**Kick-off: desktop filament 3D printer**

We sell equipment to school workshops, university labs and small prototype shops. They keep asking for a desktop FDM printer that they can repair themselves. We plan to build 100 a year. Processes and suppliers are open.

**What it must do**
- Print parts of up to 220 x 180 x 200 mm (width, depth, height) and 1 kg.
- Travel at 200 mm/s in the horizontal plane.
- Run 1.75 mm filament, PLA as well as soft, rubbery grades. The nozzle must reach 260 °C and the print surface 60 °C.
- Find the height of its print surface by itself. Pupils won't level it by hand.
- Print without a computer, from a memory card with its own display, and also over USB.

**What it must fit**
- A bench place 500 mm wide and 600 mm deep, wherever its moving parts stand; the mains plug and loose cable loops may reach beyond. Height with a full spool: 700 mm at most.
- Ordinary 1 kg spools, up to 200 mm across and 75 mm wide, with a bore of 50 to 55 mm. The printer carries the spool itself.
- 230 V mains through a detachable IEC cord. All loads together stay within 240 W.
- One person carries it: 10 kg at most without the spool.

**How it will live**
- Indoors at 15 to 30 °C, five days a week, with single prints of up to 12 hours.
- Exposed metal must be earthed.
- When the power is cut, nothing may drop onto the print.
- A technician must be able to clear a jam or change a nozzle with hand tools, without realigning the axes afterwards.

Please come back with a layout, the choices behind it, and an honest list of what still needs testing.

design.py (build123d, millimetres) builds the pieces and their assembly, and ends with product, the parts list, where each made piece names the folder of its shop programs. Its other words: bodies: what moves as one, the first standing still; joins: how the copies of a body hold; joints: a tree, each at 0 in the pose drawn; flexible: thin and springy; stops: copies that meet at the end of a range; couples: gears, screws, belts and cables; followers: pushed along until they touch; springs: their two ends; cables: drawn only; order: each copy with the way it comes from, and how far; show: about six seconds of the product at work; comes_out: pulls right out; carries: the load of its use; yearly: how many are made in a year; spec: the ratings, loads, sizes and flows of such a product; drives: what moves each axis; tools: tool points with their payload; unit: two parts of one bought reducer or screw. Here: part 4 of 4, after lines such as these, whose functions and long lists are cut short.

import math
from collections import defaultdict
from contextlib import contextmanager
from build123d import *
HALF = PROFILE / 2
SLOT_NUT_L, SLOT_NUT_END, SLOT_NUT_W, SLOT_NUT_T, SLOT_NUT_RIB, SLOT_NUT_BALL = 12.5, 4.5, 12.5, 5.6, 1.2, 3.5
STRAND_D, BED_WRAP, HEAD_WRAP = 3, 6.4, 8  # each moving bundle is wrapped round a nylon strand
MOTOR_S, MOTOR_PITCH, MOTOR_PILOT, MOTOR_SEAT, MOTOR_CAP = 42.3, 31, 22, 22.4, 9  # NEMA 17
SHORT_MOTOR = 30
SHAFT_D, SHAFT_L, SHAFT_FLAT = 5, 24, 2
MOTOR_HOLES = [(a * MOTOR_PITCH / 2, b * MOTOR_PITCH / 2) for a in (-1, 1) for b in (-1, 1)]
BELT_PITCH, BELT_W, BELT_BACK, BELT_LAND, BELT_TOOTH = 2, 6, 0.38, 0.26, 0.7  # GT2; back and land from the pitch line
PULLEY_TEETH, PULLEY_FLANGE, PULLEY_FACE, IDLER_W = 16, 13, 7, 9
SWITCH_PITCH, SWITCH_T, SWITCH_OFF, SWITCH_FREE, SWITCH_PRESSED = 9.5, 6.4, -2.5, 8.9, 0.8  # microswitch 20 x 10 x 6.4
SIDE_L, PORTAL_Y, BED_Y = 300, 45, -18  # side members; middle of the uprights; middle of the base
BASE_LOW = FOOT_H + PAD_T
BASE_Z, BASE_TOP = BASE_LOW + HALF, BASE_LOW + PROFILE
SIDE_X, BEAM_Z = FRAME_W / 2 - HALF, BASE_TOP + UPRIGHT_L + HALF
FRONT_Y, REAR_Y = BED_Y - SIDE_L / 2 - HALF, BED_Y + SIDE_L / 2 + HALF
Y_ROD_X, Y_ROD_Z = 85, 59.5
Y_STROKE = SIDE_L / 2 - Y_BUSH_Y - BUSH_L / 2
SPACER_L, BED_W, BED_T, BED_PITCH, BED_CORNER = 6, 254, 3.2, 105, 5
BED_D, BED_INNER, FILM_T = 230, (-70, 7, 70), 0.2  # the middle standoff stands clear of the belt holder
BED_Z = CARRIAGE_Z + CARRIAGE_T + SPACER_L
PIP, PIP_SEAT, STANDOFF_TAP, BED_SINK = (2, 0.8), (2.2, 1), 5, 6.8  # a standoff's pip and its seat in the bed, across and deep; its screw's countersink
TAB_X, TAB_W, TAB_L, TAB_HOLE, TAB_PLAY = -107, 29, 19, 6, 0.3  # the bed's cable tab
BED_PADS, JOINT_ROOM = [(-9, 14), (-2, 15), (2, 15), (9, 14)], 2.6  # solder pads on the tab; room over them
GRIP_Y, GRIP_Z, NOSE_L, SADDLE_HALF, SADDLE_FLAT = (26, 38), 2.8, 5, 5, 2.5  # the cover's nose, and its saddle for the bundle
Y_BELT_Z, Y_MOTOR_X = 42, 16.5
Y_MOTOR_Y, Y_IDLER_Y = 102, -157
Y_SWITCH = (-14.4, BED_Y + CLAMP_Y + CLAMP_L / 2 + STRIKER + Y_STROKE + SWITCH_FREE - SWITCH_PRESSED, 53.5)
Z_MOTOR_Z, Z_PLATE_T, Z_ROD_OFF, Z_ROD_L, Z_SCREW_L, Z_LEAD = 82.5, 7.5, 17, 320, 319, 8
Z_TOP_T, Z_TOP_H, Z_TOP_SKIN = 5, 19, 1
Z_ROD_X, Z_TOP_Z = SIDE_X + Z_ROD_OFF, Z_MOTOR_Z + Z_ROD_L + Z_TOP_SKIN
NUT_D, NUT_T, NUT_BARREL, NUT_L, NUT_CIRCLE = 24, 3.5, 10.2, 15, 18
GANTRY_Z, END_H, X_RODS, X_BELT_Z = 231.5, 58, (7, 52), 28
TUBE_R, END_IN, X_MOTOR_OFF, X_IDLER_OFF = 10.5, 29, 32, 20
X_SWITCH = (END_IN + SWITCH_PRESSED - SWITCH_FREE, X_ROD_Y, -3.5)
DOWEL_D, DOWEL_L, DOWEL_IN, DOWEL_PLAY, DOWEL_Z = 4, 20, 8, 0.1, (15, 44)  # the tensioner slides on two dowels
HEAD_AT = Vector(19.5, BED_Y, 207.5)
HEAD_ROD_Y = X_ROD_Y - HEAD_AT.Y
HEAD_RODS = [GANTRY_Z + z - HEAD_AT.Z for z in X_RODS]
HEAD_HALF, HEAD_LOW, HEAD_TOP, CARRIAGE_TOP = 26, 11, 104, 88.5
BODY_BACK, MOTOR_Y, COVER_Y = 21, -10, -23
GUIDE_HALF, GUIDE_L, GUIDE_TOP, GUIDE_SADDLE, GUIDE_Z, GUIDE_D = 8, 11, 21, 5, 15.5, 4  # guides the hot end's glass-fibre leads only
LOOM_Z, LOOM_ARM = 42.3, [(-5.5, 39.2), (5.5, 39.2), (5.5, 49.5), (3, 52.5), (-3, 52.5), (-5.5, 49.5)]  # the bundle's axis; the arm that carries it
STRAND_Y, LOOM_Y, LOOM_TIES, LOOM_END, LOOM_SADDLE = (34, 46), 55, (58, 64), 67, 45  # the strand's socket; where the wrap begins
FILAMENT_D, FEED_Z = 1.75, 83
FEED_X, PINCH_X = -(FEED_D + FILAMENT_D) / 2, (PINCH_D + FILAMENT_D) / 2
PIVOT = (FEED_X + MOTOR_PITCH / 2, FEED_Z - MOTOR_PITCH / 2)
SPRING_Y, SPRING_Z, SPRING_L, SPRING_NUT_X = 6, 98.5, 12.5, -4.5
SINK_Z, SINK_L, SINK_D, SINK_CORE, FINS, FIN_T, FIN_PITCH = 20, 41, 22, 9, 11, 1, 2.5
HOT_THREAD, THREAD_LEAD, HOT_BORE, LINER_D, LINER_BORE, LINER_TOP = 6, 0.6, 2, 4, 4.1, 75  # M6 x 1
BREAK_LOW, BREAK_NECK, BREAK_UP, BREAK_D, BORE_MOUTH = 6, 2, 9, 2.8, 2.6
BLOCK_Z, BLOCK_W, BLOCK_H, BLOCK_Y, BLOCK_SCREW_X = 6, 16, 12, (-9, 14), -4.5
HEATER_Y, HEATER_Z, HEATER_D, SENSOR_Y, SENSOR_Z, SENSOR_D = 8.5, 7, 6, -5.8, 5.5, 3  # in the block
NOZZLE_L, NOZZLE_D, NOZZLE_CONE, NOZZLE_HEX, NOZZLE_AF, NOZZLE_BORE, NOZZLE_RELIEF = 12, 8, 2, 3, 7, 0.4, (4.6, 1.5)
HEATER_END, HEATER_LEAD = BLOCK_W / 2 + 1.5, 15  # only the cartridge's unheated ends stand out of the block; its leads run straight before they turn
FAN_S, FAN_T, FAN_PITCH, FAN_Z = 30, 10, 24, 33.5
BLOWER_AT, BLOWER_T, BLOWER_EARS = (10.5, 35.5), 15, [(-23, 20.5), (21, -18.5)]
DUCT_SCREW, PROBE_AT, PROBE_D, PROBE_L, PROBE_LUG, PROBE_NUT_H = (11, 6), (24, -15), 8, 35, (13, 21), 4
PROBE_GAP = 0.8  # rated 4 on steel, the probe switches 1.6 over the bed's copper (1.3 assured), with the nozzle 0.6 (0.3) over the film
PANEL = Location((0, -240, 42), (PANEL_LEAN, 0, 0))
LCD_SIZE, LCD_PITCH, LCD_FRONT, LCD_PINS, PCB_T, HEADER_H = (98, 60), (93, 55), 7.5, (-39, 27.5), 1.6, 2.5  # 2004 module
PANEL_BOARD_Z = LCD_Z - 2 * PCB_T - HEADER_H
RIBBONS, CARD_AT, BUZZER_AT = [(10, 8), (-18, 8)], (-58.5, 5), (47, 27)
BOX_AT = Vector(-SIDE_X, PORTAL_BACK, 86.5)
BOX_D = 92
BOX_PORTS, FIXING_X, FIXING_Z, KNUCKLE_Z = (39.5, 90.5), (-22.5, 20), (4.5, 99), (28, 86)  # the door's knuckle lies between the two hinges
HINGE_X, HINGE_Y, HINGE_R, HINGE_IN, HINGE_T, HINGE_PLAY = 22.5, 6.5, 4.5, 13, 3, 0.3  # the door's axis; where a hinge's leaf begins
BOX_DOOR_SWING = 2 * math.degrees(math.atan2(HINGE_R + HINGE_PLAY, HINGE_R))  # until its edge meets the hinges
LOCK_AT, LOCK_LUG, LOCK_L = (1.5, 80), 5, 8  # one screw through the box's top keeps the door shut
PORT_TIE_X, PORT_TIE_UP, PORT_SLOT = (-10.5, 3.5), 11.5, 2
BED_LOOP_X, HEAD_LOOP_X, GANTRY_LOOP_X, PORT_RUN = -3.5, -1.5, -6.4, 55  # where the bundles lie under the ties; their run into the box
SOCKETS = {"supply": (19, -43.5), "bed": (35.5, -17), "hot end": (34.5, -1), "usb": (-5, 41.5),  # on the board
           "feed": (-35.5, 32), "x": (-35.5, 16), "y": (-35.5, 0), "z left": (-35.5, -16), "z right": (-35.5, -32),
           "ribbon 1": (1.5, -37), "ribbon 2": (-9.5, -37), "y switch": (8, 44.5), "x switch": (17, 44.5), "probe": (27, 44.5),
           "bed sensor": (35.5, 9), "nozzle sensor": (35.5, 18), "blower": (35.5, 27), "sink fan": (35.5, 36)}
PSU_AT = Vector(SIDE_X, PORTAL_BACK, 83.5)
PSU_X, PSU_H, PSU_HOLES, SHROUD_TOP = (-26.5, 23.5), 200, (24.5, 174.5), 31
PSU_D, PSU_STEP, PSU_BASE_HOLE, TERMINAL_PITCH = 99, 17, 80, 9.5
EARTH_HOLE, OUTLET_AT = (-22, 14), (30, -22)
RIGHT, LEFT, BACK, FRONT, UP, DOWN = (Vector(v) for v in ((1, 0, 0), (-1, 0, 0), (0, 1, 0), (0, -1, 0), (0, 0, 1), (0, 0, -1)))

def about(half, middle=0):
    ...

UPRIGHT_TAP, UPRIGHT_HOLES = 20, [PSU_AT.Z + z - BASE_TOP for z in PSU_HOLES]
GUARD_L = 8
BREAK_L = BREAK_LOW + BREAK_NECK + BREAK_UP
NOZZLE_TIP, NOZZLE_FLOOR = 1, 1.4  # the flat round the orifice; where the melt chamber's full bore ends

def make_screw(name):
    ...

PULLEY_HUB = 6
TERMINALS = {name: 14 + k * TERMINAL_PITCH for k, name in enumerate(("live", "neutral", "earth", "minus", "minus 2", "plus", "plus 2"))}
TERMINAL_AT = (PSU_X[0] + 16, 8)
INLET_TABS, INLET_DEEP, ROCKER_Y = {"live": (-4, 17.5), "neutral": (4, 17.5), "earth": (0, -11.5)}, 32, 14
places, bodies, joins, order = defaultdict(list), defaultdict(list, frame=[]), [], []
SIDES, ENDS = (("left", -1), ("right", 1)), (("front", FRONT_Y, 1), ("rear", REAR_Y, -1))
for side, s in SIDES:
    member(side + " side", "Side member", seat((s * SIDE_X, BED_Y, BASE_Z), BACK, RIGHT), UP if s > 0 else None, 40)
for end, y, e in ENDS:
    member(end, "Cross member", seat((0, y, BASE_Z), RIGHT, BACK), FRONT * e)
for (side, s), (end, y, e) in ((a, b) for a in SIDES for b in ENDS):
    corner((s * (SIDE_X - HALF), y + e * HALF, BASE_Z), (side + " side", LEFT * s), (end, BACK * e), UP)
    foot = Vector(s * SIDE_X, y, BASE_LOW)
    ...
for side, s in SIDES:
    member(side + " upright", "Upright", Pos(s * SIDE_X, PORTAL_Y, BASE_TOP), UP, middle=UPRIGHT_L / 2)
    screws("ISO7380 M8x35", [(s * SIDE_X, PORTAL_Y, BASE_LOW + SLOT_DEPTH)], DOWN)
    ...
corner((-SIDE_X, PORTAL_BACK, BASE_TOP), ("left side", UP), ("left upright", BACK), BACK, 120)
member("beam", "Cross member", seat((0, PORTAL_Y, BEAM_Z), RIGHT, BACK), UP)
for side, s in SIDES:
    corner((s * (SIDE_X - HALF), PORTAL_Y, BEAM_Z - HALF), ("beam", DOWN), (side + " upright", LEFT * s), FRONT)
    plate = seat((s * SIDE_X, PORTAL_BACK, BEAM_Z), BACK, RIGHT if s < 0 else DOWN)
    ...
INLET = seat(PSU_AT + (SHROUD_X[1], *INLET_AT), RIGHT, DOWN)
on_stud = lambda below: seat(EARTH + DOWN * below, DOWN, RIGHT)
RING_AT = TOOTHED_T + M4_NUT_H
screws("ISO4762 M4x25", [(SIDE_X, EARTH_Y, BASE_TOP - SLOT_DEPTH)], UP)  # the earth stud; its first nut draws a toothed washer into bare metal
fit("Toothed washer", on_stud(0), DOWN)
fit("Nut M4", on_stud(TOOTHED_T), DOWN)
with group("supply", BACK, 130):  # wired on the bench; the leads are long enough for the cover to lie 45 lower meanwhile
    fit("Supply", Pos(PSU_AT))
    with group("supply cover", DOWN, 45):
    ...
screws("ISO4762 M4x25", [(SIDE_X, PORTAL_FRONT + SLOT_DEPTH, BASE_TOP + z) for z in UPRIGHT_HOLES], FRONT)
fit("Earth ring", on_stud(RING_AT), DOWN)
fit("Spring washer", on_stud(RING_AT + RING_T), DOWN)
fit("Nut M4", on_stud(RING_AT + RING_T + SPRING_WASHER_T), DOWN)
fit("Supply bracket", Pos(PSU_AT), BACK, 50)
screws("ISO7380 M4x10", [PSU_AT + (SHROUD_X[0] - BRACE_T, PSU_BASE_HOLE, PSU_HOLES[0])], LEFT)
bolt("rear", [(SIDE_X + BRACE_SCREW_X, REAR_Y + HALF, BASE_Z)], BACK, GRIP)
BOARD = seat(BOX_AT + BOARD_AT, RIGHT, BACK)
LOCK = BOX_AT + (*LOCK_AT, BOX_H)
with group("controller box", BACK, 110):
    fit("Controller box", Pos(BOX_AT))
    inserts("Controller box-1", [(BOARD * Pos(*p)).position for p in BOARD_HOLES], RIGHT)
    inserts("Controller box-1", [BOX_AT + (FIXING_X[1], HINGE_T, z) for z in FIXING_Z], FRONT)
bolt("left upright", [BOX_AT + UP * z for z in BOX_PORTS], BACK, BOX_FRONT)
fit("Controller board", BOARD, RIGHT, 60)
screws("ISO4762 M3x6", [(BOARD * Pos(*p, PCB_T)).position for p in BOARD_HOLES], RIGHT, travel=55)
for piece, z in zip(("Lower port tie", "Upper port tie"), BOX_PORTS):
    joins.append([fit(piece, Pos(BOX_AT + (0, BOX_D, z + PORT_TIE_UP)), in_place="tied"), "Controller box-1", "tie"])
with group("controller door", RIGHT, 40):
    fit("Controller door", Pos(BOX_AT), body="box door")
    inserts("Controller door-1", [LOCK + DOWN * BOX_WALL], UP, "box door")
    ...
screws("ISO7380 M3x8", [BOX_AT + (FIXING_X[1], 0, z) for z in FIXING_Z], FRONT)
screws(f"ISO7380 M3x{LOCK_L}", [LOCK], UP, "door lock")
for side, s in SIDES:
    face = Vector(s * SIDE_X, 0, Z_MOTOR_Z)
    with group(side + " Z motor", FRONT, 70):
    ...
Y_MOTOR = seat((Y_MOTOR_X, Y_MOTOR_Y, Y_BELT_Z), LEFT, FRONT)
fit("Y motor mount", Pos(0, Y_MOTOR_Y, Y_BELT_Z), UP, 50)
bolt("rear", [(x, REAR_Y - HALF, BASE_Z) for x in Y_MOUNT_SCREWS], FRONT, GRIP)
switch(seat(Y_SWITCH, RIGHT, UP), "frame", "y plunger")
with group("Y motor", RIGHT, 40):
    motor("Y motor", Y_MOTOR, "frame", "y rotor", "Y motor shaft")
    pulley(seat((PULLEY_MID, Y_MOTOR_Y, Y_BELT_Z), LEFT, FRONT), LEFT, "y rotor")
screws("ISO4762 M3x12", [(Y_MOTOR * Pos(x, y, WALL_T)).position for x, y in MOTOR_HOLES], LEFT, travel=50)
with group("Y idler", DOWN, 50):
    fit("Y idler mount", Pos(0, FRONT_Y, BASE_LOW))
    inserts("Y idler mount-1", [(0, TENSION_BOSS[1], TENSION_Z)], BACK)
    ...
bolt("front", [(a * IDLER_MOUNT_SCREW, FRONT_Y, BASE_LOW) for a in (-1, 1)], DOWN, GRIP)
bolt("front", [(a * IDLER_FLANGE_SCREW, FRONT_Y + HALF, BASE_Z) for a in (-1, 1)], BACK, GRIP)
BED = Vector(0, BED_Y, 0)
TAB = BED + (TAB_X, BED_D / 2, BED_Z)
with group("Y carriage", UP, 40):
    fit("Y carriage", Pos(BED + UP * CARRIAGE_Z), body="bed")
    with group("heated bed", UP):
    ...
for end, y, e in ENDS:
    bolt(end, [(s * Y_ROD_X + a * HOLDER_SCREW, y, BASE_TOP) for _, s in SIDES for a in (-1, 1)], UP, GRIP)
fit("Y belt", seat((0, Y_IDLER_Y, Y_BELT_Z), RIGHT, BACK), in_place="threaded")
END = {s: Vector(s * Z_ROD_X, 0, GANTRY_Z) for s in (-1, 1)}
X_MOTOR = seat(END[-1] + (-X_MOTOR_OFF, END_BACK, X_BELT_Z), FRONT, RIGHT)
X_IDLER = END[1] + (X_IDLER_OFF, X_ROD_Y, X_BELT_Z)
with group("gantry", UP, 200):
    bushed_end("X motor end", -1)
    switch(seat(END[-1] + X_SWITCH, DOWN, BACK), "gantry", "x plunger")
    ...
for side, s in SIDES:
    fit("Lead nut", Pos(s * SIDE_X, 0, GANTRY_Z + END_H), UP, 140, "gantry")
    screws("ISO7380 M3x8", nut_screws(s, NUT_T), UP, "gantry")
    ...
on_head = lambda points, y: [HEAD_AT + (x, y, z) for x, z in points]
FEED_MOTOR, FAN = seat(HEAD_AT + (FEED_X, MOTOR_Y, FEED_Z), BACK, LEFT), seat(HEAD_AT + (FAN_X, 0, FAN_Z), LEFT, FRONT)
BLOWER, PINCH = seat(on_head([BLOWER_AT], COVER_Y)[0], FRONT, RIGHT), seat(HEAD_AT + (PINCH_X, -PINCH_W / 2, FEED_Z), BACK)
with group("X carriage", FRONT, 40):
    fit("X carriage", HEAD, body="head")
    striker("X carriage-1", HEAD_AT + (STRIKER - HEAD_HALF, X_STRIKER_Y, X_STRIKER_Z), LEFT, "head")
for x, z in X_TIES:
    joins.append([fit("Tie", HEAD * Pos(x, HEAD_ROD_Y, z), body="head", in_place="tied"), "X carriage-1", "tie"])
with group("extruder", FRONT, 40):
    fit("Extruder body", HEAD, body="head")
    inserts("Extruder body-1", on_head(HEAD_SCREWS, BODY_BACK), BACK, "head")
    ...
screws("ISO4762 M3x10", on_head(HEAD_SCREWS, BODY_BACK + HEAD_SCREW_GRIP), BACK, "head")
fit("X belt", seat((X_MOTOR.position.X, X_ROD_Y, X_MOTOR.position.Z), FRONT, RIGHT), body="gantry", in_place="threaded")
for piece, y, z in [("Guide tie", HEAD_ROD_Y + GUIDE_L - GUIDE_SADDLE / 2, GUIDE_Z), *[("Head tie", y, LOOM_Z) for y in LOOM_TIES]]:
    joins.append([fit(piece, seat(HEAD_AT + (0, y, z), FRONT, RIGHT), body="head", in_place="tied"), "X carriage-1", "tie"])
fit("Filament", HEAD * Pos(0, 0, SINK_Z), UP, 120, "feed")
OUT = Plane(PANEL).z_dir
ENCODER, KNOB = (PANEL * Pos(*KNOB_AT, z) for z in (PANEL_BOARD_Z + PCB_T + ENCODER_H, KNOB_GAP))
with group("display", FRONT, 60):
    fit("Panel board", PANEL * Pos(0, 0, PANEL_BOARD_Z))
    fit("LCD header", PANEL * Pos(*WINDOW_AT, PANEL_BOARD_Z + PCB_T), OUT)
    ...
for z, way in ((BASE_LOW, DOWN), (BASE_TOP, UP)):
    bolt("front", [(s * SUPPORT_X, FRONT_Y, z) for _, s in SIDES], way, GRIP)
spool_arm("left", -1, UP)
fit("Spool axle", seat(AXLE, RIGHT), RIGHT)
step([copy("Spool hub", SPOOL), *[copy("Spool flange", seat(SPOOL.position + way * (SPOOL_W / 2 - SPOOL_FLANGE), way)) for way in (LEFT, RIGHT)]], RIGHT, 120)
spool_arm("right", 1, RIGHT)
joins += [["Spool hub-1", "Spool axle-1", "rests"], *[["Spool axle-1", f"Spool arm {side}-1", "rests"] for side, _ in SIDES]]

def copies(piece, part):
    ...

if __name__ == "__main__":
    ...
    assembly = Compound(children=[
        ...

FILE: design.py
        *copies("Screw ISO7380 M3x8", make_screw("ISO7380 M3x8")),  # Screw ISO7380 M3x8
        *copies("Screw ISO7380 M4x10", make_screw("ISO7380 M4x10")),  # Screw ISO7380 M4x10
        *copies("Screw ISO7380 M4x8", make_screw("ISO7380 M4x8")),  # Screw ISO7380 M4x8
        *copies("Screw ISO7380 M5x10", make_screw("ISO7380 M5x10")),  # Screw ISO7380 M5x10
        *copies("Screw ISO7380 M5x12", make_screw("ISO7380 M5x12")),  # Screw ISO7380 M5x12
        *copies("Screw ISO7380 M5x16", make_screw("ISO7380 M5x16")),  # Screw ISO7380 M5x16
        *copies("Screw ISO7380 M5x8", make_screw("ISO7380 M5x8")),  # Screw ISO7380 M5x8
        *copies("Screw ISO7380 M8x35", make_screw("ISO7380 M8x35")),  # Screw ISO7380 M8x35
        *copies("Screw TAPPING 2.2x13", make_screw("TAPPING 2.2x13")),  # Screw TAPPING 2.2x13
        *copies("Screw TAPPING 2.9x13", make_screw("TAPPING 2.9x13")),  # Screw TAPPING 2.9x13
        *copies("Screw TAPPING 2.9x16", make_screw("TAPPING 2.9x16")),  # Screw TAPPING 2.9x16
    ])


# ================================================================ the product
def printed(folder, finish="white plastic"):
    return {"folder": folder, "material": "ABS", "finish": finish}


def made(folder, material, finish, *threads):
    return {"folder": folder, "material": material, "finish": finish, **({"threads": list(threads)} if threads else {})}


def bought(name, material, finish, grams, *threads, **more):
    return {"bought": name, "material": material, "finish": finish, "grams": grams, **({"threads": list(threads)} if threads else {}), **more}


def thread(d, pitch, start, end, male=False):
    return {"male": male, "d": d, "pitch": pitch, "from": list(start), "to": list(end)}


def stepper(piece, name, grams):
    return {piece + " caps": bought(name, "die-cast aluminium", "aluminium", 65, *[thread(3, 0.5, (x, y, 0), (x, y, -4.5)) for x, y in MOTOR_HOLES]),
            piece + " stator": bought(name, "laminated steel", "zinc steel", grams)}


def hinge(name, on, at, axis, **more):
    return {"name": name, "type": "hinge", "on": on, "moves": name, "at": list(at), "axis": list(axis), **more}


def slide(name, on, moves, at, axis, span):
    return {"name": name, "type": "slide", "on": on, "moves": moves, "at": list(at), "axis": list(axis), "range": list(span)}


def cable(d, finish, *runs):
    """Each run is a body and the corners of the way on it. Corners are rounded; between two runs the way is a free loop, as wide as there is room."""
    corners = [(n, body, Vector(p)) for n, (body, run) in enumerate(runs) for p in run]
    legs = [b[2] - a[2] for a, b in zip(corners, corners[1:])]
    ways = [leg.normalized() for leg in legs]
    through = [(*corners[0][1:], ways[0])]
    for k, (n, body, p) in enumerate(corners[1:-1]):
        free = n != corners[k][0] or n != corners[k + 2][0]
        room = min(legs[k].length * (0.49 if k or free else 0.95), legs[k + 1].length * (0.49 if k + 2 < len(legs) else 0.95))
        back = room if free else min(room, max(1, 3.3 * d * math.tan(math.radians(ways[k].get_angle(ways[k + 1])) / 2)))
        through += [(body, p - ways[k] * back, ways[k]), (body, p + ways[k + 1] * back, ways[k + 1])]
    through.append((*corners[-1][1:], ways[-1]))
    return {"d": d, "finish": finish, "through": [[body, list(p), list(way)] for body, p, way in through]}


def lane(way, across, up):
    """One lead's place in a bundle that starts backward and doesn't twist."""
    ways = [(b - a).normalized() for a, b in zip(way, way[1:])]
    off = RIGHT * across + UP * up
    points = [way[0] + off]
    for p, a, b in zip(way[1:], ways, ways[1:] + ways[-1:]):
        mitre = off - a * (off.dot(a + b) / a.dot(a + b))
        points.append(p + mitre)
        off = mitre - b * mitre.dot(b)
    return points


def socket(name, up=0, pin=(0, 0)):
    return (BOARD * Pos(*pin) * Pos(*SOCKETS[name], PCB_T + up)).position


def from_port(name, pin=(0, 0)):
    """From inside a port of the controller box, over the parts and down into a socket; the bed's is a tall one."""
    over = socket(name, 34, pin)
    return [*([(over.X, BOX_AT.Y + BOX_D - PORT_RUN, over.Z)] if SOCKETS[name][0] > 0 else []), over, socket(name, 6 if name == "bed" else 0, pin)]


def from_below(name, x, y, z, pin=(0, 0)):
    """Over the left side member, up through the box's floor and into a socket."""
    end = socket(name, 0, pin)
    return [(x, y or end.Y, z), *([(x, y, end.Z)] if y else []), (x, end.Y, end.Z), end]


def behind_base(k, over, y):
    """Over the rear member at x = over, along its back in lane k, and forward again to y."""
    face, top, left = REAR_Y + HALF + 2, BASE_TOP + 2.5 + 3.3 * (k == 2), -126 - 3.6 * k
    return [(over, face + 14, top), (over - 26, face, BASE_LOW + 8 + 3.6 * k), (left + 26, face, BASE_LOW + 8 + 3.6 * k), (left, face + 14, top), (left, y, top)]


LONG_STEPPER = "NEMA 17 stepper motor 42 x 40, 1.8 deg, D shaft 5, 0.42 N m, 1.7 A"
SHORT_STEPPER = "NEMA 17 stepper motor 42 x 30, 1.8 deg, D shaft 5, 0.24 N m, 1.2 A"
SCREW_STEPPER = "lead screw stepper motor NEMA 17 42 x 30, Tr8 x 8, 319 long, acetal nut, 0.24 N m, 0.6 A"
IDLER, SWITCH = "toothed idler pulley GT2, 16 teeth, on ball bearings, bore 3", "microswitch with pin plunger, 20 x 10 x 6.4, solder tags, 5 A"
SINK_FAN, PRINT_FAN = "axial fan with brushless motor, 30 x 30 x 10, 12 V 0.9 W", "radial blower fan with brushless motor, 50 x 50 x 15, 12 V 1.8 W"
LCD, DIAL = "character LCD module 2004, 20 x 4, 98 x 60, 5 V", "rotary encoder 11 mm, 20 detents, 20 pulses, shaft 15, bush 5, push switch"
MAINS, REEL = "mains inlet IEC C14 with two-pole rocker switch and 5 x 20 fuse, snap-in, 10 A 250 V", "filament spool 196 x 70, bore 50"
ANODISED, SHAFTING = ("aluminium 6063-T6", "aluminium"), ("hardened shaft steel", "ground steel")
X_STROKE = Z_ROD_X - END_IN - HEAD_HALF
Z_DOWN, Z_UP = BED_Z + BED_T + FILM_T - HEAD_AT.Z, Z_TOP_Z - Z_TOP_H - GANTRY_Z - END_H
FEED_STROKE = SINK_Z - NOZZLE_FLOOR
LOCK_OUT = 360 * (LOCK_L + 0.5) / 0.5
DEGREES_A_MM = 360 / (PULLEY_TEETH * BELT_PITCH)

RED, BLACK, GREY, GLASS = "red plastic", "black plastic", "light grey plastic", "white glass fibre"
NYLON, WRAP = "natural white nylon", "black polyester braid"
at_supply, at_head = (lambda *points: [PSU_AT + p for p in points]), (lambda *points: [HEAD_AT + p for p in points])
terminal = lambda name, out: at_supply((TERMINAL_AT[0], TERMINALS[name], TERMINAL_AT[1]), (TERMINAL_AT[0] + out, TERMINALS[name], TERMINAL_AT[1]))


def loop_to(port, start, x, d, reach, rise, entry=-2):
    """The middle of a bundle of d: from a moving part in a free loop to the box, down its wall under the tie, and in at the lower (0) or upper (1) port."""
    wall = BOX_D + d / 2
    return start + [BOX_AT + (x, y, BOX_PORTS[port] + z) for y, z in ((BOX_D + reach, rise + 50), (wall, rise), (wall, entry), (BOX_D - PORT_RUN, entry))]


def looped(d, finish, body, start, loop, end=()):
    return cable(d, finish, (body, [*start, *loop[:2]]), ("frame", loop[2:3]), ("frame", [*loop[3:], *end]))


def stiffener(d, finish, body, loop, *start):
    """A strand or a wrap: it follows its bundle, and ends just below the port's tie."""
    whole = looped(d, finish, body, start, loop)
    return {**whole, "through": whole["through"][:-3] + [["frame", list(loop[-2] + UP * (PORT_TIE_UP - 1)), list(DOWN)]]}


def mains_lead(name, finish, x):
    tab, y = (INLET * Pos(*INLET_TABS[name], -INLET_DEEP)).position - PSU_AT, TERMINALS[name]
    return cable(2.2, finish, ("frame", at_supply(tab, (x, tab.Y, tab.Z), (x, y, -10), (-1, y, -10)) + terminal(name, 9.5)[::-1]))


def supply_lead(name, finish, k):
    side, (y, z), over = 2 * k - 1, OUTLET_AT, 111.8 - 3.6 * k
    pin = (3.6 * side, 0)
    inside = terminal(name, 14.5 + 3.5 * k) + at_supply(*[(4 + 3.5 * k, y + 1.75 * side, up) for up in (TERMINAL_AT[1], z)])
    outside = [PSU_AT + (over - SIDE_X, y + 1.75 * side, z), (over, 120, BASE_TOP + 2.5)]
    return cable(3.4, finish, ("frame", inside + outside + behind_base(k, over, socket("supply", 0, pin).Y) + from_below("supply", -163, None, BASE_TOP + 2.5, pin)))


def head_lead(d, finish, name, angle, *start, pin=(0, 0)):
    """From its part to the carriage's arm, and on at that angle round the strand, from +x upward, to the upper port."""
    r = (STRAND_D + d) / 2
    loop = lane(HEAD_LOOP, r * math.cos(math.radians(angle)), r * math.sin(math.radians(angle)))
    return looped(d, finish, "head", [*at_head(*start), loop[0] + FRONT * (LOOM_END - LOOM_Y + 4)], loop, from_port(name, pin))


def through_wing(x, z):
    """Through a slot in the carriage's wing."""
    return (x, BODY_BACK + 5, z), (x, STRAND_Y[1] - 4, z)


def through_guide(x, across, up):
    """Behind the heater block, through the guide, and up to the arm."""
    turn, z = BODY_BACK - 3.5, GUIDE_Z + up
    return (x, turn, z), (across, turn, z), (across, LOOM_Y - 5.5, z)


def gantry_lead(d, finish, name, across, up, *start, pin=(0, 0)):
    return looped(d, finish, "gantry", start, lane(GANTRY_LOOP, across, up), from_port(name, pin))


def bed_lead(d, finish, name, k, across, up, pin):
    (x, y), z = BED_PADS[k], BED_T + d / 2
    start = [TAB + (x, y, z), TAB + (math.copysign(abs(across) + 0.3, x), TAB_L + 2.5, z)]
    return looped(d, finish, "bed", start, lane(BED_LOOP, across, up), from_port(name, pin))


def ribbon(k):
    (x, y), lane_x, z, name = RIBBONS[k], -30 - 15 * k, BASE_TOP - 5 - 3 * k, f"ribbon {k + 1}"
    plug = [(PANEL * Pos(x, y, PANEL_BOARD_Z - out)).position for out in (0, 14)]
    front, inner, wall = FRONT_Y - HALF - 4, FRONT_Y + HALF + 4, HALF + 2.5 - SIDE_X
    way = [(lane_x, front, BASE_Z), (lane_x, front, BASE_TOP + 2), (lane_x, inner, BASE_TOP + 2), (lane_x, inner, z - 3), (wall + 34, inner, z), (wall, inner + 32, z), (wall, 95, z), (wall, 95, 58)]
    return cable(1, GREY, ("frame", plug + way + from_below(name, -169, None, 58)))


def z_motor_lead(s):
    x, z = s * (SIDE_X - MOTOR_S / 2), Z_MOTOR_Z - SHORT_MOTOR + MOTOR_CAP / 2
    return [(x, 8, z), (x - s * 11, 8, z), (x - s * 11, 8, BASE_Z), (x, 30, BASE_Z)]


def coil_leads(way):
    return [cable(1.8, finish, ("frame", [Vector(p) + Vector(1, 1, 1) * 0.65 * side for p in way[:-1]] + [way[-1] + (0, 0.65 * side, 0.65 * side)])) for _, side, finish in PAIR]


switch_tag = lambda piece, k: (places["Switch"][piece] * Pos((-8, 8)[k], -9.3, SWITCH_T / 2)).position
X_LEAD = (places["X motor lead"][0] * Pos(0, 0, 12)).position
Y_LEAD = Vector(Y_MOTOR_X + SHORT_MOTOR, Y_MOTOR_Y + 8, BASE_TOP + 2.5)
PAIR = ((0, -1, BLACK), (1, 1, RED))
BED_LOOP = loop_to(0, [TAB + (0, GRIP_Y[0] + 1, GRIP_Z), TAB + (0, 190, GRIP_Z)], BED_LOOP_X, BED_WRAP, 70, 36)
HEAD_LOOP = loop_to(1, at_head((0, LOOM_END, LOOM_Z), (0, 260, LOOM_Z)), HEAD_LOOP_X, HEAD_WRAP, 115, 70)
GANTRY_LOOP = loop_to(1, [X_LEAD + DOWN * 22, X_LEAD + (0, 170, -22)], GANTRY_LOOP_X, 4, 75, 36, -0.5)
RING_END = (on_stud(RING_AT) * Pos(0, 15, 2)).position

# Rails
#   230 V, 1.3 A: inlet with 3.15 A fuse and two-pole switch > live, neutral, earth (0.75 mm2) > supply; earth goes on to an M4 stud of its own under the right side member.
#   12 V, 20 A: supply > two leads of 2.5 mm2 > controller J1. F1 (15 A) feeds the bed, 11 A; F2 (10 A) the hot end, 3.3 A, the drivers, 3.5 A, and the fans, 0.25 A.
#   5 V, 0.5 A: step-down module U2 on the controller > processor, probe, and by ribbon 1 the display. 3.3 V, 0.1 A: U1 on the panel board > memory card.
# Drives (A4988 modules, good for 2 A and set to 1.2 A peak; two twisted pairs of 0.25 mm2 each, JST XH plugs)
#   feed motor: A1, J10, head bundle.   X motor: A2, J11, gantry loop.   Y motor: A3, J12, behind the base.
#   Z motors, in parallel, 0.6 A each: A4, J13 (left, along the side member) and J14 (right, behind the base).
# Heaters and fans
#   bed, 130 W: Q1, J2, bed loop (1.5 mm2).   hot end, 40 W: Q2, J3, head bundle.   blower: Q3, J6, and sink fan: Q4, J7, head bundle; their KK plugs fit no sensor's socket.
#   Only the glass-fibre leads of heater and thermistor pass the heater block; the head's other leads go through the carriage's wings, 20 above it.
#   Bed loop and head bundle are each wrapped with a nylon strand of 3, and are gripped at both ends.
#   The processor turns both heaters off on a temperature fault. The bed's thermostat, in series with its heater, opens at 85 C without it; the hot end has no cut-out of its own.
# Inputs
#   bed thermistor: J8, bed loop.   nozzle thermistor: J9, and probe (Z home): J17, head bundle.   X switch: J15, gantry loop.   Y switch: J16.
#   encoder, card and reset key: ribbons to J18 and J19.
# Stop: the reset key releases the processor's pins, so that R3 disables all drivers and the heaters' gates fall low; the mains switch cuts everything.
cables = [
    mains_lead("live", "brown plastic", -16), mains_lead("neutral", "blue plastic", -19), mains_lead("earth", "green and yellow plastic", -22),
    cable(2.2, "green and yellow plastic", ("frame", [RING_END, RING_END + FRONT * 5, (SIDE_X, 66, 15), *at_supply((*EARTH_HOLE, 15 - PSU_AT.Z), (*EARTH_HOLE, -22), (1.5, TERMINALS["earth"], -12)),
                                                      *terminal("earth", 12)[::-1]])),
    supply_lead("minus 2", BLACK, 0), supply_lead("plus", RED, 1),
    *coil_leads(z_motor_lead(-1) + [(-144, 98, BASE_Z), (-144, 98, 63)] + from_below("z left", -165, 98, 63)),
    *coil_leads(z_motor_lead(1) + [(136, 66, BASE_Z), (110, 96, BASE_TOP + 5.8)] + behind_base(2, 110, 103) + from_below("z right", -160, 103, BASE_TOP + 5.8)),
    *coil_leads([Y_LEAD, Y_LEAD + RIGHT * 12] + behind_base(3, Y_LEAD.X + 12, 107) + from_below("y", -163, 107, BASE_TOP + 2.5)),
    *[cable(1.1, finish, ("frame", [tag := switch_tag(0, k), (tag.X, 120 + side, tag.Z), (tag.X, 120 + side, 26), (-112, 126 + side, 26), (-112, 116 + side, 55)]
                          + from_below("y switch", -159, None, 55, (1.25 * side, 0)))) for k, side, finish in PAIR],
    ribbon(0), ribbon(1),
    *[gantry_lead(1.8, finish, "x", 0.95 * side, -0.5, X_LEAD + RIGHT * 0.95 * side, pin=(0, 2.5 * side)) for _, side, finish in PAIR],
    *[gantry_lead(1.1, finish, "x switch", 0.6 * side, 1, tag := switch_tag(1, k), (X_LEAD.X + 0.6 * side, tag.Y, tag.Z), pin=(1.25 * side, 0)) for k, side, finish in PAIR],
    *[bed_lead(2.2, finish, "bed", 3 * k, 1.15 * side, 1.2, (0, -2.5 * side)) for k, side, finish in PAIR],
    *[bed_lead(1, GREY, "bed sensor", 1 + k, 2.05 * side, -0.4, (0, 1.25 * side)) for k, side, _ in PAIR],
    stiffener(STRAND_D, NYLON, "bed", lane(BED_LOOP, 0, -1.2), TAB + (0, TAB_L + 0.5, GRIP_Z - 1.2)), stiffener(BED_WRAP, WRAP, "bed", BED_LOOP),
    *[head_lead(1.5, finish, "feed", 172 - 20 * side, (FEED_X - MOTOR_S / 2, -45, z := 70 + side), (-33, -45, z), (-33, -42, 51), (x := -20 + 0.9 * side, -33, 51), (x, 16, 51),
                *through_wing(x, 41.8), pin=(0, 2.5 * side)) for _, side, finish in PAIR],
    *[head_lead(0.9, finish, "blower", 105 - 13 * side, (BLOWER_AT[0] - 27, y := -28 + 0.5 * side, 34), (x := -20.5 + 0.5 * side, y, 34), (x, y, 49.4), (x, 16, 49.4),
                *through_wing(x, 40), pin=(0, 1.25 * side)) for _, side, finish in PAIR],
    *[head_lead(0.9, finish, "sink fan", 52 - 13 * side, (x := -23 + 0.5 * side, FAN_S / 2, 42.5), through_wing(x, 42.5)[1], pin=(0, 1.25 * side)) for _, side, finish in PAIR],
    head_lead(2.2, GREY, "probe", 0, (*PROBE_AT, PROBE_GAP + PROBE_L + 3), (*PROBE_AT, 48), (21, 12, 48), *through_wing(21, 41)),
    *[head_lead(1.3, GLASS, "hot end", 298 + 18 * side, (HEATER_END, HEATER_Y, z := BLOCK_Z + HEATER_Z + side), (x := HEATER_END + HEATER_LEAD, HEATER_Y, z),
                *through_guide(x, 0.6, 0.3 + 0.65 * side), pin=(0, 2 * side)) for _, side, _ in PAIR],
    *[head_lead(0.8, GLASS, "nozzle sensor", 237 + 12 * side, (-BLOCK_W / 2, SENSOR_Y, z := BLOCK_Z + SENSOR_Z + 0.5 * side), (x := -12.5 + 0.5 * side, SENSOR_Y, z),
                *through_guide(x, -0.7, 0.3 + 0.45 * side), pin=(0, 1.25 * side)) for _, side, _ in PAIR],
    stiffener(STRAND_D, NYLON, "head", HEAD_LOOP, HEAD_AT + (0, STRAND_Y[0], LOOM_Z)), stiffener(HEAD_WRAP, WRAP, "head", HEAD_LOOP, HEAD_AT + (0, LOOM_Y, LOOM_Z)),
]

product = {
    "name": "Desktop filament printer on an extrusion frame",
    "yearly": 100,
    "pieces": {
        "Cross member": made("cross_member", *ANODISED), "Side member": made("side_member", *ANODISED),
        "Upright": made("upright", *ANODISED, thread(8, 1.25, (0, 0, 0), (0, 0, UPRIGHT_TAP))),
        "Gusset": made("gusset", "aluminium 5052-H32", "aluminium"), "Side plate": made("side_plate", "aluminium 5052-H32", "aluminium"),
        "Y carriage": made("y_carriage", "aluminium 6061-T6", "aluminium"),
        "X rod": made("x_rod", *SHAFTING), "Y rod": made("y_rod", *SHAFTING), "Z rod": made("z_rod", *SHAFTING),
        "Spool axle": made("spool_axle", *SHAFTING),
        **{name: printed(name.lower().replace(" ", "_")) for name in (
            "Foot pad", "Spool arm left", "Spool arm right", "Y rod holder", "Bush strap", "Y belt holder", "Y motor mount", "Y idler mount",
            "Y idler lever", "Bed cable cover", "Z bracket left", "Z bracket right", "Z top left", "Z top right", "X motor end", "X idler end", "X tensioner",
            "X carriage", "Extruder body", "Extruder cover", "Idler door", "Fan duct", "Display cover", "Knob", "Display support left",
            "Display support right", "Controller box", "Controller door", "Lower hinge", "Upper hinge", "Supply bracket")},
        "Slot cap": {**printed("slot_cap"), "flexible": True},
        "Supply cover": made("supply_cover", "ABS V0", "white plastic"),
        "Probe guard": made("probe_guard", "acetal (POM)", "white plastic", thread(PROBE_D, 1, (0, 0, 0), (0, 0, GUARD_L))),
        "Feed wheel": made("feed_wheel", "brass C360", "brass"),
        "Heat sink": made("heat_sink", "aluminium 6061-T6", "aluminium", thread(HOT_THREAD, 1, (0, 0, 0), (0, 0, BREAK_UP))),
        "Heat break": made("heat_break", "stainless steel 303", "stainless steel", thread(HOT_THREAD, 1, (0, 0, 0), (0, 0, BREAK_LOW), True), thread(HOT_THREAD, 1, (0, 0, BREAK_L - BREAK_UP), (0, 0, BREAK_L), True)),
        "Heater block": made("heater_block", "aluminium 6061-T6", "aluminium", thread(HOT_THREAD, 1, (0, 0, 0), (0, 0, BLOCK_H))),

        "Nozzle": made("nozzle", "brass C360", "brass", thread(HOT_THREAD, 1, (0, 0, NOZZLE_CONE + NOZZLE_HEX + NOZZLE_RELIEF[1]), (0, 0, NOZZLE_L), True)),
        "Door spring": made("door_spring", "spring steel", "steel"),
        "Controller board": made("controller_board", "FR4", "green"), "Panel board": made("panel_board", "FR4", "green"), "Heated bed": made("heated_bed", "FR4", "white"),
        **{name: {"bought": name.removeprefix("Screw ")} for name in places if name.startswith("Screw ")},
        "Insert": {"bought": "INSERT M3x4"}, "Nut M3": {"bought": "ISO4032 M3"}, "Nut M2.5": {"bought": "ISO4032 M2.5"}, "Lock nut M3": {"bought": "ISO10511 M3"},
        "Nut M4": {"bought": "ISO4032 M4"}, "Dowel": {"bought": f"ISO2338 {DOWEL_D}x{DOWEL_L}"},
        "Washer M3": {"bought": "ISO7089 M3"}, "Probe nut": {"bought": "ISO4035 M8x1"},
        "Pinch inner ring": {"bought": "BEARING 625"}, "Pinch outer ring": {"bought": "BEARING 625"},
        "Slot nut": bought("T-slot nut for profile 30, slot 8, M5, with sprung ball, steel", "mild steel", "zinc steel", 6.2, thread(5, 0.8, (0, 0, SLOT_NUT_RIB), (0, 0, -SLOT_NUT_T))),
        "Large washer": bought("large or penny washer ISO7093 M5, 15 x 1, zinc steel", "mild steel", "zinc steel", 1.21),
        "Toothed washer": bought("serrated lock washer M4, DIN 6798 A, 4.3 x 8 x 0.5", "spring steel", "zinc steel", 0.13),
        "Spring washer": bought("spring lock washer M4, DIN 127 B, 4.1 x 7.6 x 0.9", "zinc steel", "zinc steel", 0.186),
        "Corner bracket": bought("die-cast corner bracket for profile 30, slot 8", "die-cast aluminium", "aluminium", 20),
        "Foot": bought("rubber foot 24 x 14, screw hole M5, with steel washer", "rubber", "light grey rubber", 6),
        "Bush": bought("linear ball bush 8 x 15 x 24, standard, 274 N", "bearing steel", "ground steel", 16),
        "Bed standoff": bought("solder-on hexagon standoff M3 x 6, closed end with pip 2 x 0.8, tinned brass", "brass", "tin", 1.05, thread(3, 0.5, (0, 0, 0), (0, 0, STANDOFF_TAP))),
        "Bed thermostat": bought("flat bimetal thermostat 20 x 11 x 5, insulated, solder tags, opens at 85 C, 15 A at 12 V DC", "pbt", "black plastic", 3),
        "Door sleeve": bought("aluminium round spacer M3 x 20, plain, outside 6", "aluminium", "aluminium", 1.1),
        "Pinch sleeve": bought("spacer sleeve M3 x 5, outside 5", "brass", "brass", 0.5),
        "LCD spacer": bought("spacer sleeve M2.5 x 2.5, outside 5", "brass", "brass", 0.3),
        **stepper("X motor", LONG_STEPPER, 205), **stepper("Feed motor", LONG_STEPPER, 205), **stepper("Y motor", SHORT_STEPPER, 120), **stepper("Z motor", SCREW_STEPPER, 120),
        "Motor shaft": bought(LONG_STEPPER, "stainless steel 303", "ground steel", 4.5), "Y motor shaft": bought(SHORT_STEPPER, "stainless steel 303", "ground steel", 4.5),
        "X motor lead": bought(LONG_STEPPER, "copper wire in pvc", "grey plastic", 0.2),
        # Tr8 x 8 has four starts of pitch 2; the thread is listed by its pitch
        "Lead screw": bought(SCREW_STEPPER, "stainless steel 304", "stainless steel", 105, thread(8, 2, (0, 0, 3), (0, 0, Z_SCREW_L), True)),
        "Lead nut": bought(SCREW_STEPPER, "acetal (POM)", "white plastic", 2.3, thread(8, 2, (0, 0, NUT_T - NUT_L), (0, 0, NUT_T))),
        "Pulley": bought("timing pulley GT2, 16 teeth, 6 mm belt, bore 5", "aluminium 6061", "aluminium", 3.3,
                         *[thread(3, 0.5, way * SHAFT_D / 2 + UP * PULLEY_HUB / 2, way * PULLEY_FLANGE / 2 + UP * PULLEY_HUB / 2) for way in (RIGHT, BACK)]),
        "Idler wheel": bought(IDLER, "aluminium 6061", "aluminium", 1.4), "Idler race": bought(IDLER, "bearing steel", "ground steel", 0.9),
        "X belt": bought("timing belt GT2, 6 wide, glass cords, cut to 864", "rubber", "black rubber", 6.4, flexible=True),
        "Y belt": bought("timing belt GT2, 6 wide, glass cords, cut to 550", "rubber", "black rubber", 4.1, flexible=True),
        **{name: bought("cable tie 2.5 x 100, nylon, 80 N", "pa66", "natural white nylon", 0.3, flexible=True) for name in ("Tie", "Guide tie", "Head tie", "Bed tie", "Lower port tie", "Upper port tie")},
        "Switch": bought(SWITCH, "pbt", "light grey plastic", 1.6), "Switch plunger": bought(SWITCH, "pbt", "red plastic", 0.02),
        "Sink fan": bought(SINK_FAN, "pbt, glass-filled", "light grey plastic", 5.2), "Sink fan rotor": bought(SINK_FAN, "pbt, glass-filled", "light grey plastic", 3.6),
        "Blower": bought(PRINT_FAN, "pbt, glass-filled", "white plastic", 14), "Blower wheel": bought(PRINT_FAN, "pbt, glass-filled", "light grey plastic", 11),
        "Probe": bought("inductive proximity sensor M8 x 1, extended range 4 mm (1.6 on copper), NPN, 5 V", "brass", "nickel", 9, thread(PROBE_D, 1, (0, 0, 0), (0, 0, PROBE_L), True)),
        "Heater": bought("cartridge heater 6 x 20, 12 V 40 W", "stainless steel 304", "stainless steel 304", 2.6),
        "Thermistor": bought("thermistor cartridge 3 x 15, NTC 100 k, to 300 C, glass-fibre leads", "copper", "nickel", 0.7),
        "Liner": bought("PTFE tube 4 x 2, 46 long, one end countersunk", "PTFE", "white plastic", 0.9),
        "Print film": bought("PEI print surface 254 x 230 x 0.2, self-adhesive", "PEI", "white plastic", 15),
        "Filament": bought("PLA filament 1.75", "PLA", "white plastic", 0.3),
        "Supply": bought("enclosed power supply 230 V to 12 V 240 W, 20 A, 200 x 99 x 50", "aluminium", "aluminium", 820,
                         *[thread(4, 0.7, (0, 0, z), (0, 5.5, z)) for z in PSU_HOLES], thread(4, 0.7, (0, PSU_D, PSU_HOLES[0]), (0, PSU_D - 5.5, PSU_HOLES[0])),
                         thread(4, 0.7, (PSU_X[0], PSU_BASE_HOLE, PSU_HOLES[0]), (PSU_X[0] + 5.5, PSU_BASE_HOLE, PSU_HOLES[0]))),
        "Inlet": bought(MAINS, "pa6", "black plastic", 27), "Inlet rocker": bought(MAINS, "pc", "white plastic", 1.5),
        "Strain relief": bought("strain relief bushing, hole 12.7 x 11.4, flat cord 7.2 x 3.8", "pa6", "black plastic", 2),
        "Earth ring": bought("crimp ring terminal M4, 0.5-1.5 mm2", "copper", "tin", 0.9),
        "LCD board": bought(LCD, "glass-filled epoxy board", "green", 18.8), "LCD screen": bought(LCD, "glass", "#dfeaf5 plastic", 48),
        "LCD header": bought("pin header 1 x 16, pitch 2.54", "brass", "black plastic", 0.9),
        "Encoder": bought(DIAL, "zinc steel", "zinc steel", 4.5), "Encoder shaft": bought(DIAL, "aluminium", "aluminium", 1.1),
        "Spool hub": bought(REEL, "PS", "white plastic", 80, prop=True), "Spool flange": bought(REEL, "PS", "black plastic", 62, prop=True),
    },
    "bodies": dict(bodies),
    "joins": joins,
    "joints": [
        slide("y", "frame", "bed", (-Y_ROD_X, BED_Y, Y_ROD_Z), BACK, about(Y_STROKE)),
        slide("z", "frame", "gantry", END[-1] + UP * X_BELT_Z, UP, (Z_DOWN, Z_UP)),
        slide("x", "gantry", "head", HEAD_AT + (0, HEAD_ROD_Y, HEAD_RODS[1]), RIGHT, about(X_STROKE, -HEAD_AT.X)),
        {**slide("feed", "head", "feed", HEAD_AT + UP * FEED_Z, DOWN, (SINK_Z - FEED_Z, FEED_STROKE)), "comes_out": True},
        hinge("feed rotor", "head", FEED_MOTOR.position, BACK),
        hinge("x rotor", "gantry", X_MOTOR.position, BACK), hinge("x idler", "gantry", X_IDLER, BACK),
        hinge("y rotor", "frame", Y_MOTOR.position, LEFT), hinge("y idler", "frame", (0, Y_IDLER_Y, Y_BELT_Z), LEFT),
        *[hinge(side + " screw", "frame", (s * SIDE_X, 0, Z_MOTOR_Z), UP) for side, s in SIDES],
        hinge("door", "head", on_head([PIVOT], 0)[0], BACK, range=[0, 4]), hinge("pinch roller", "door", PINCH.position, BACK),
        hinge("fan rotor", "head", FAN.position, LEFT), hinge("blower wheel", "head", BLOWER.position, FRONT),
        slide("x plunger", "gantry", "x plunger", END[-1] + X_SWITCH + (SWITCH_FREE, SWITCH_OFF, -SWITCH_T / 2), LEFT, (0, 1)),
        slide("y plunger", "frame", "y plunger", Vector(Y_SWITCH) + (SWITCH_T / 2, -SWITCH_FREE, SWITCH_OFF), BACK, (0, 1)),
        hinge("knob", "frame", ENCODER.position, OUT), hinge("rocker", "frame", (INLET * Pos(0, ROCKER_Y, 2)).position, Plane(INLET).y_dir, range=[0, 18]),
        hinge("box door", "frame", BOX_AT + (HINGE_X, HINGE_Y, KNUCKLE_Z[0]), DOWN, range=[0, BOX_DOOR_SWING], after={"door lock": LOCK_OUT}),
        {**hinge("door lock", "box door", LOCK, UP, range=[0, LOCK_OUT]), "type": "screw", "pitch": 0.5, "comes_out": True},
    ],
    "stops": [{"joint": "box door", "at": BOX_DOOR_SWING, "between": ["Controller door-1", "Upper hinge-1"]}],
    "couples": [
        {"follows": "x rotor", "drive": "x", "ratio": DEGREES_A_MM, "between": ["Pulley-2", "X carriage-1"], "belt": "X belt-1"},
        {"follows": "x idler", "drive": "x rotor", "between": ["Idler wheel-2", "Pulley-2"], "belt": "X belt-1"},
        {"follows": "y rotor", "drive": "y", "ratio": DEGREES_A_MM, "between": ["Pulley-1", "Y belt holder-1"], "belt": "Y belt-1"},
        {"follows": "y idler", "drive": "y rotor", "between": ["Idler wheel-1", "Pulley-1"], "belt": "Y belt-1"},
        {"follows": "feed rotor", "drive": "feed", "between": ["Feed wheel-1", "Filament-1"], "friction": True},
        {"follows": "pinch roller", "drive": "feed", "between": ["Pinch outer ring-1", "Filament-1"], "friction": True},
        *[{"follows": side + " screw", "drive": "z", "ratio": -360 / Z_LEAD, "between": [f"Lead screw-{k}", f"Lead nut-{k}"], "unit": True} for k, (side, _) in enumerate(SIDES, 1)],
    ],
    "followers": [{"joint": "x plunger", "between": ["Switch plunger-2", "Screw ISO4017 M3x8-2"], "toward": -1},
                  {"joint": "y plunger", "between": ["Switch plunger-1", "Screw ISO4017 M3x8-1"], "toward": -1}],
    "springs": [{"copy": f"Door spring-{k}", "from": ["door", list(p)], "to": ["head", list(p + RIGHT * SPRING_L)]} for k, p in enumerate(springs, 1)],
    # Rated is what the drivers' 1.2 A gives at speed, within what belt and teeth carry; peak is within the motors' holding torque.
    "drives": [
        {"joint": "x", "by": ["X motor stator-1", "Motor shaft-1"], "rated": 26, "peak": 80, "speed": 200},
        {"joint": "y", "by": ["Y motor stator-1", "Y motor shaft-1"], "rated": 22, "peak": 47, "speed": 200},
        {"joint": "z", "by": ["Z motor stator-1", "Lead screw-1"], "rated": 110, "peak": 160, "speed": 12},
        {"joint": "feed", "by": ["Feed motor stator-1", "Motor shaft-2"], "rated": 40, "peak": 120, "speed": 35},
        {"joint": "fan rotor", "by": ["Sink fan-1", "Sink fan rotor-1"], "rated": 0.0003, "peak": 0.0006, "speed": 51000},
        {"joint": "blower wheel", "by": ["Blower-1", "Blower wheel-1"], "rated": 0.001, "peak": 0.002, "speed": 30000},
    ],
    "tools": [{"on": "Heated bed-1", "at": list(BED + UP * (BED_Z + BED_T + FILM_T)), "payload_kg": 1}, {"on": "Nozzle-1", "at": list(HEAD_AT), "payload_kg": 0}],
    "carries": [{"on": ["Heated bed-1"], "newtons": 10}, {"on": ["Spool axle-1"], "newtons": 10}],
    "cables": cables,
    "order": order,
    "show": [
        {"move": {"z": Z_DOWN + 0.3, "x": -100, "y": 80}, "seconds": 1.6},
        *[{"move": {"x": x, "y": y, "feed": 4.5 * k, "fan rotor": 1000 * k, "blower wheel": 800 * k}, "seconds": 0.8, "steady": True}
          for k, (x, y) in enumerate(((60, 80), (60, -80), (-100, -80), (-100, 80)), 1)],
        {"move": {"z": 0, "x": 0, "y": -100}, "seconds": 1.4},
    ],
    "spec": {"size": [446, None, 534], "grams": 8200,
             "volts": 230, "watts": 240, "hot": {"Heater-1": 260}},
}
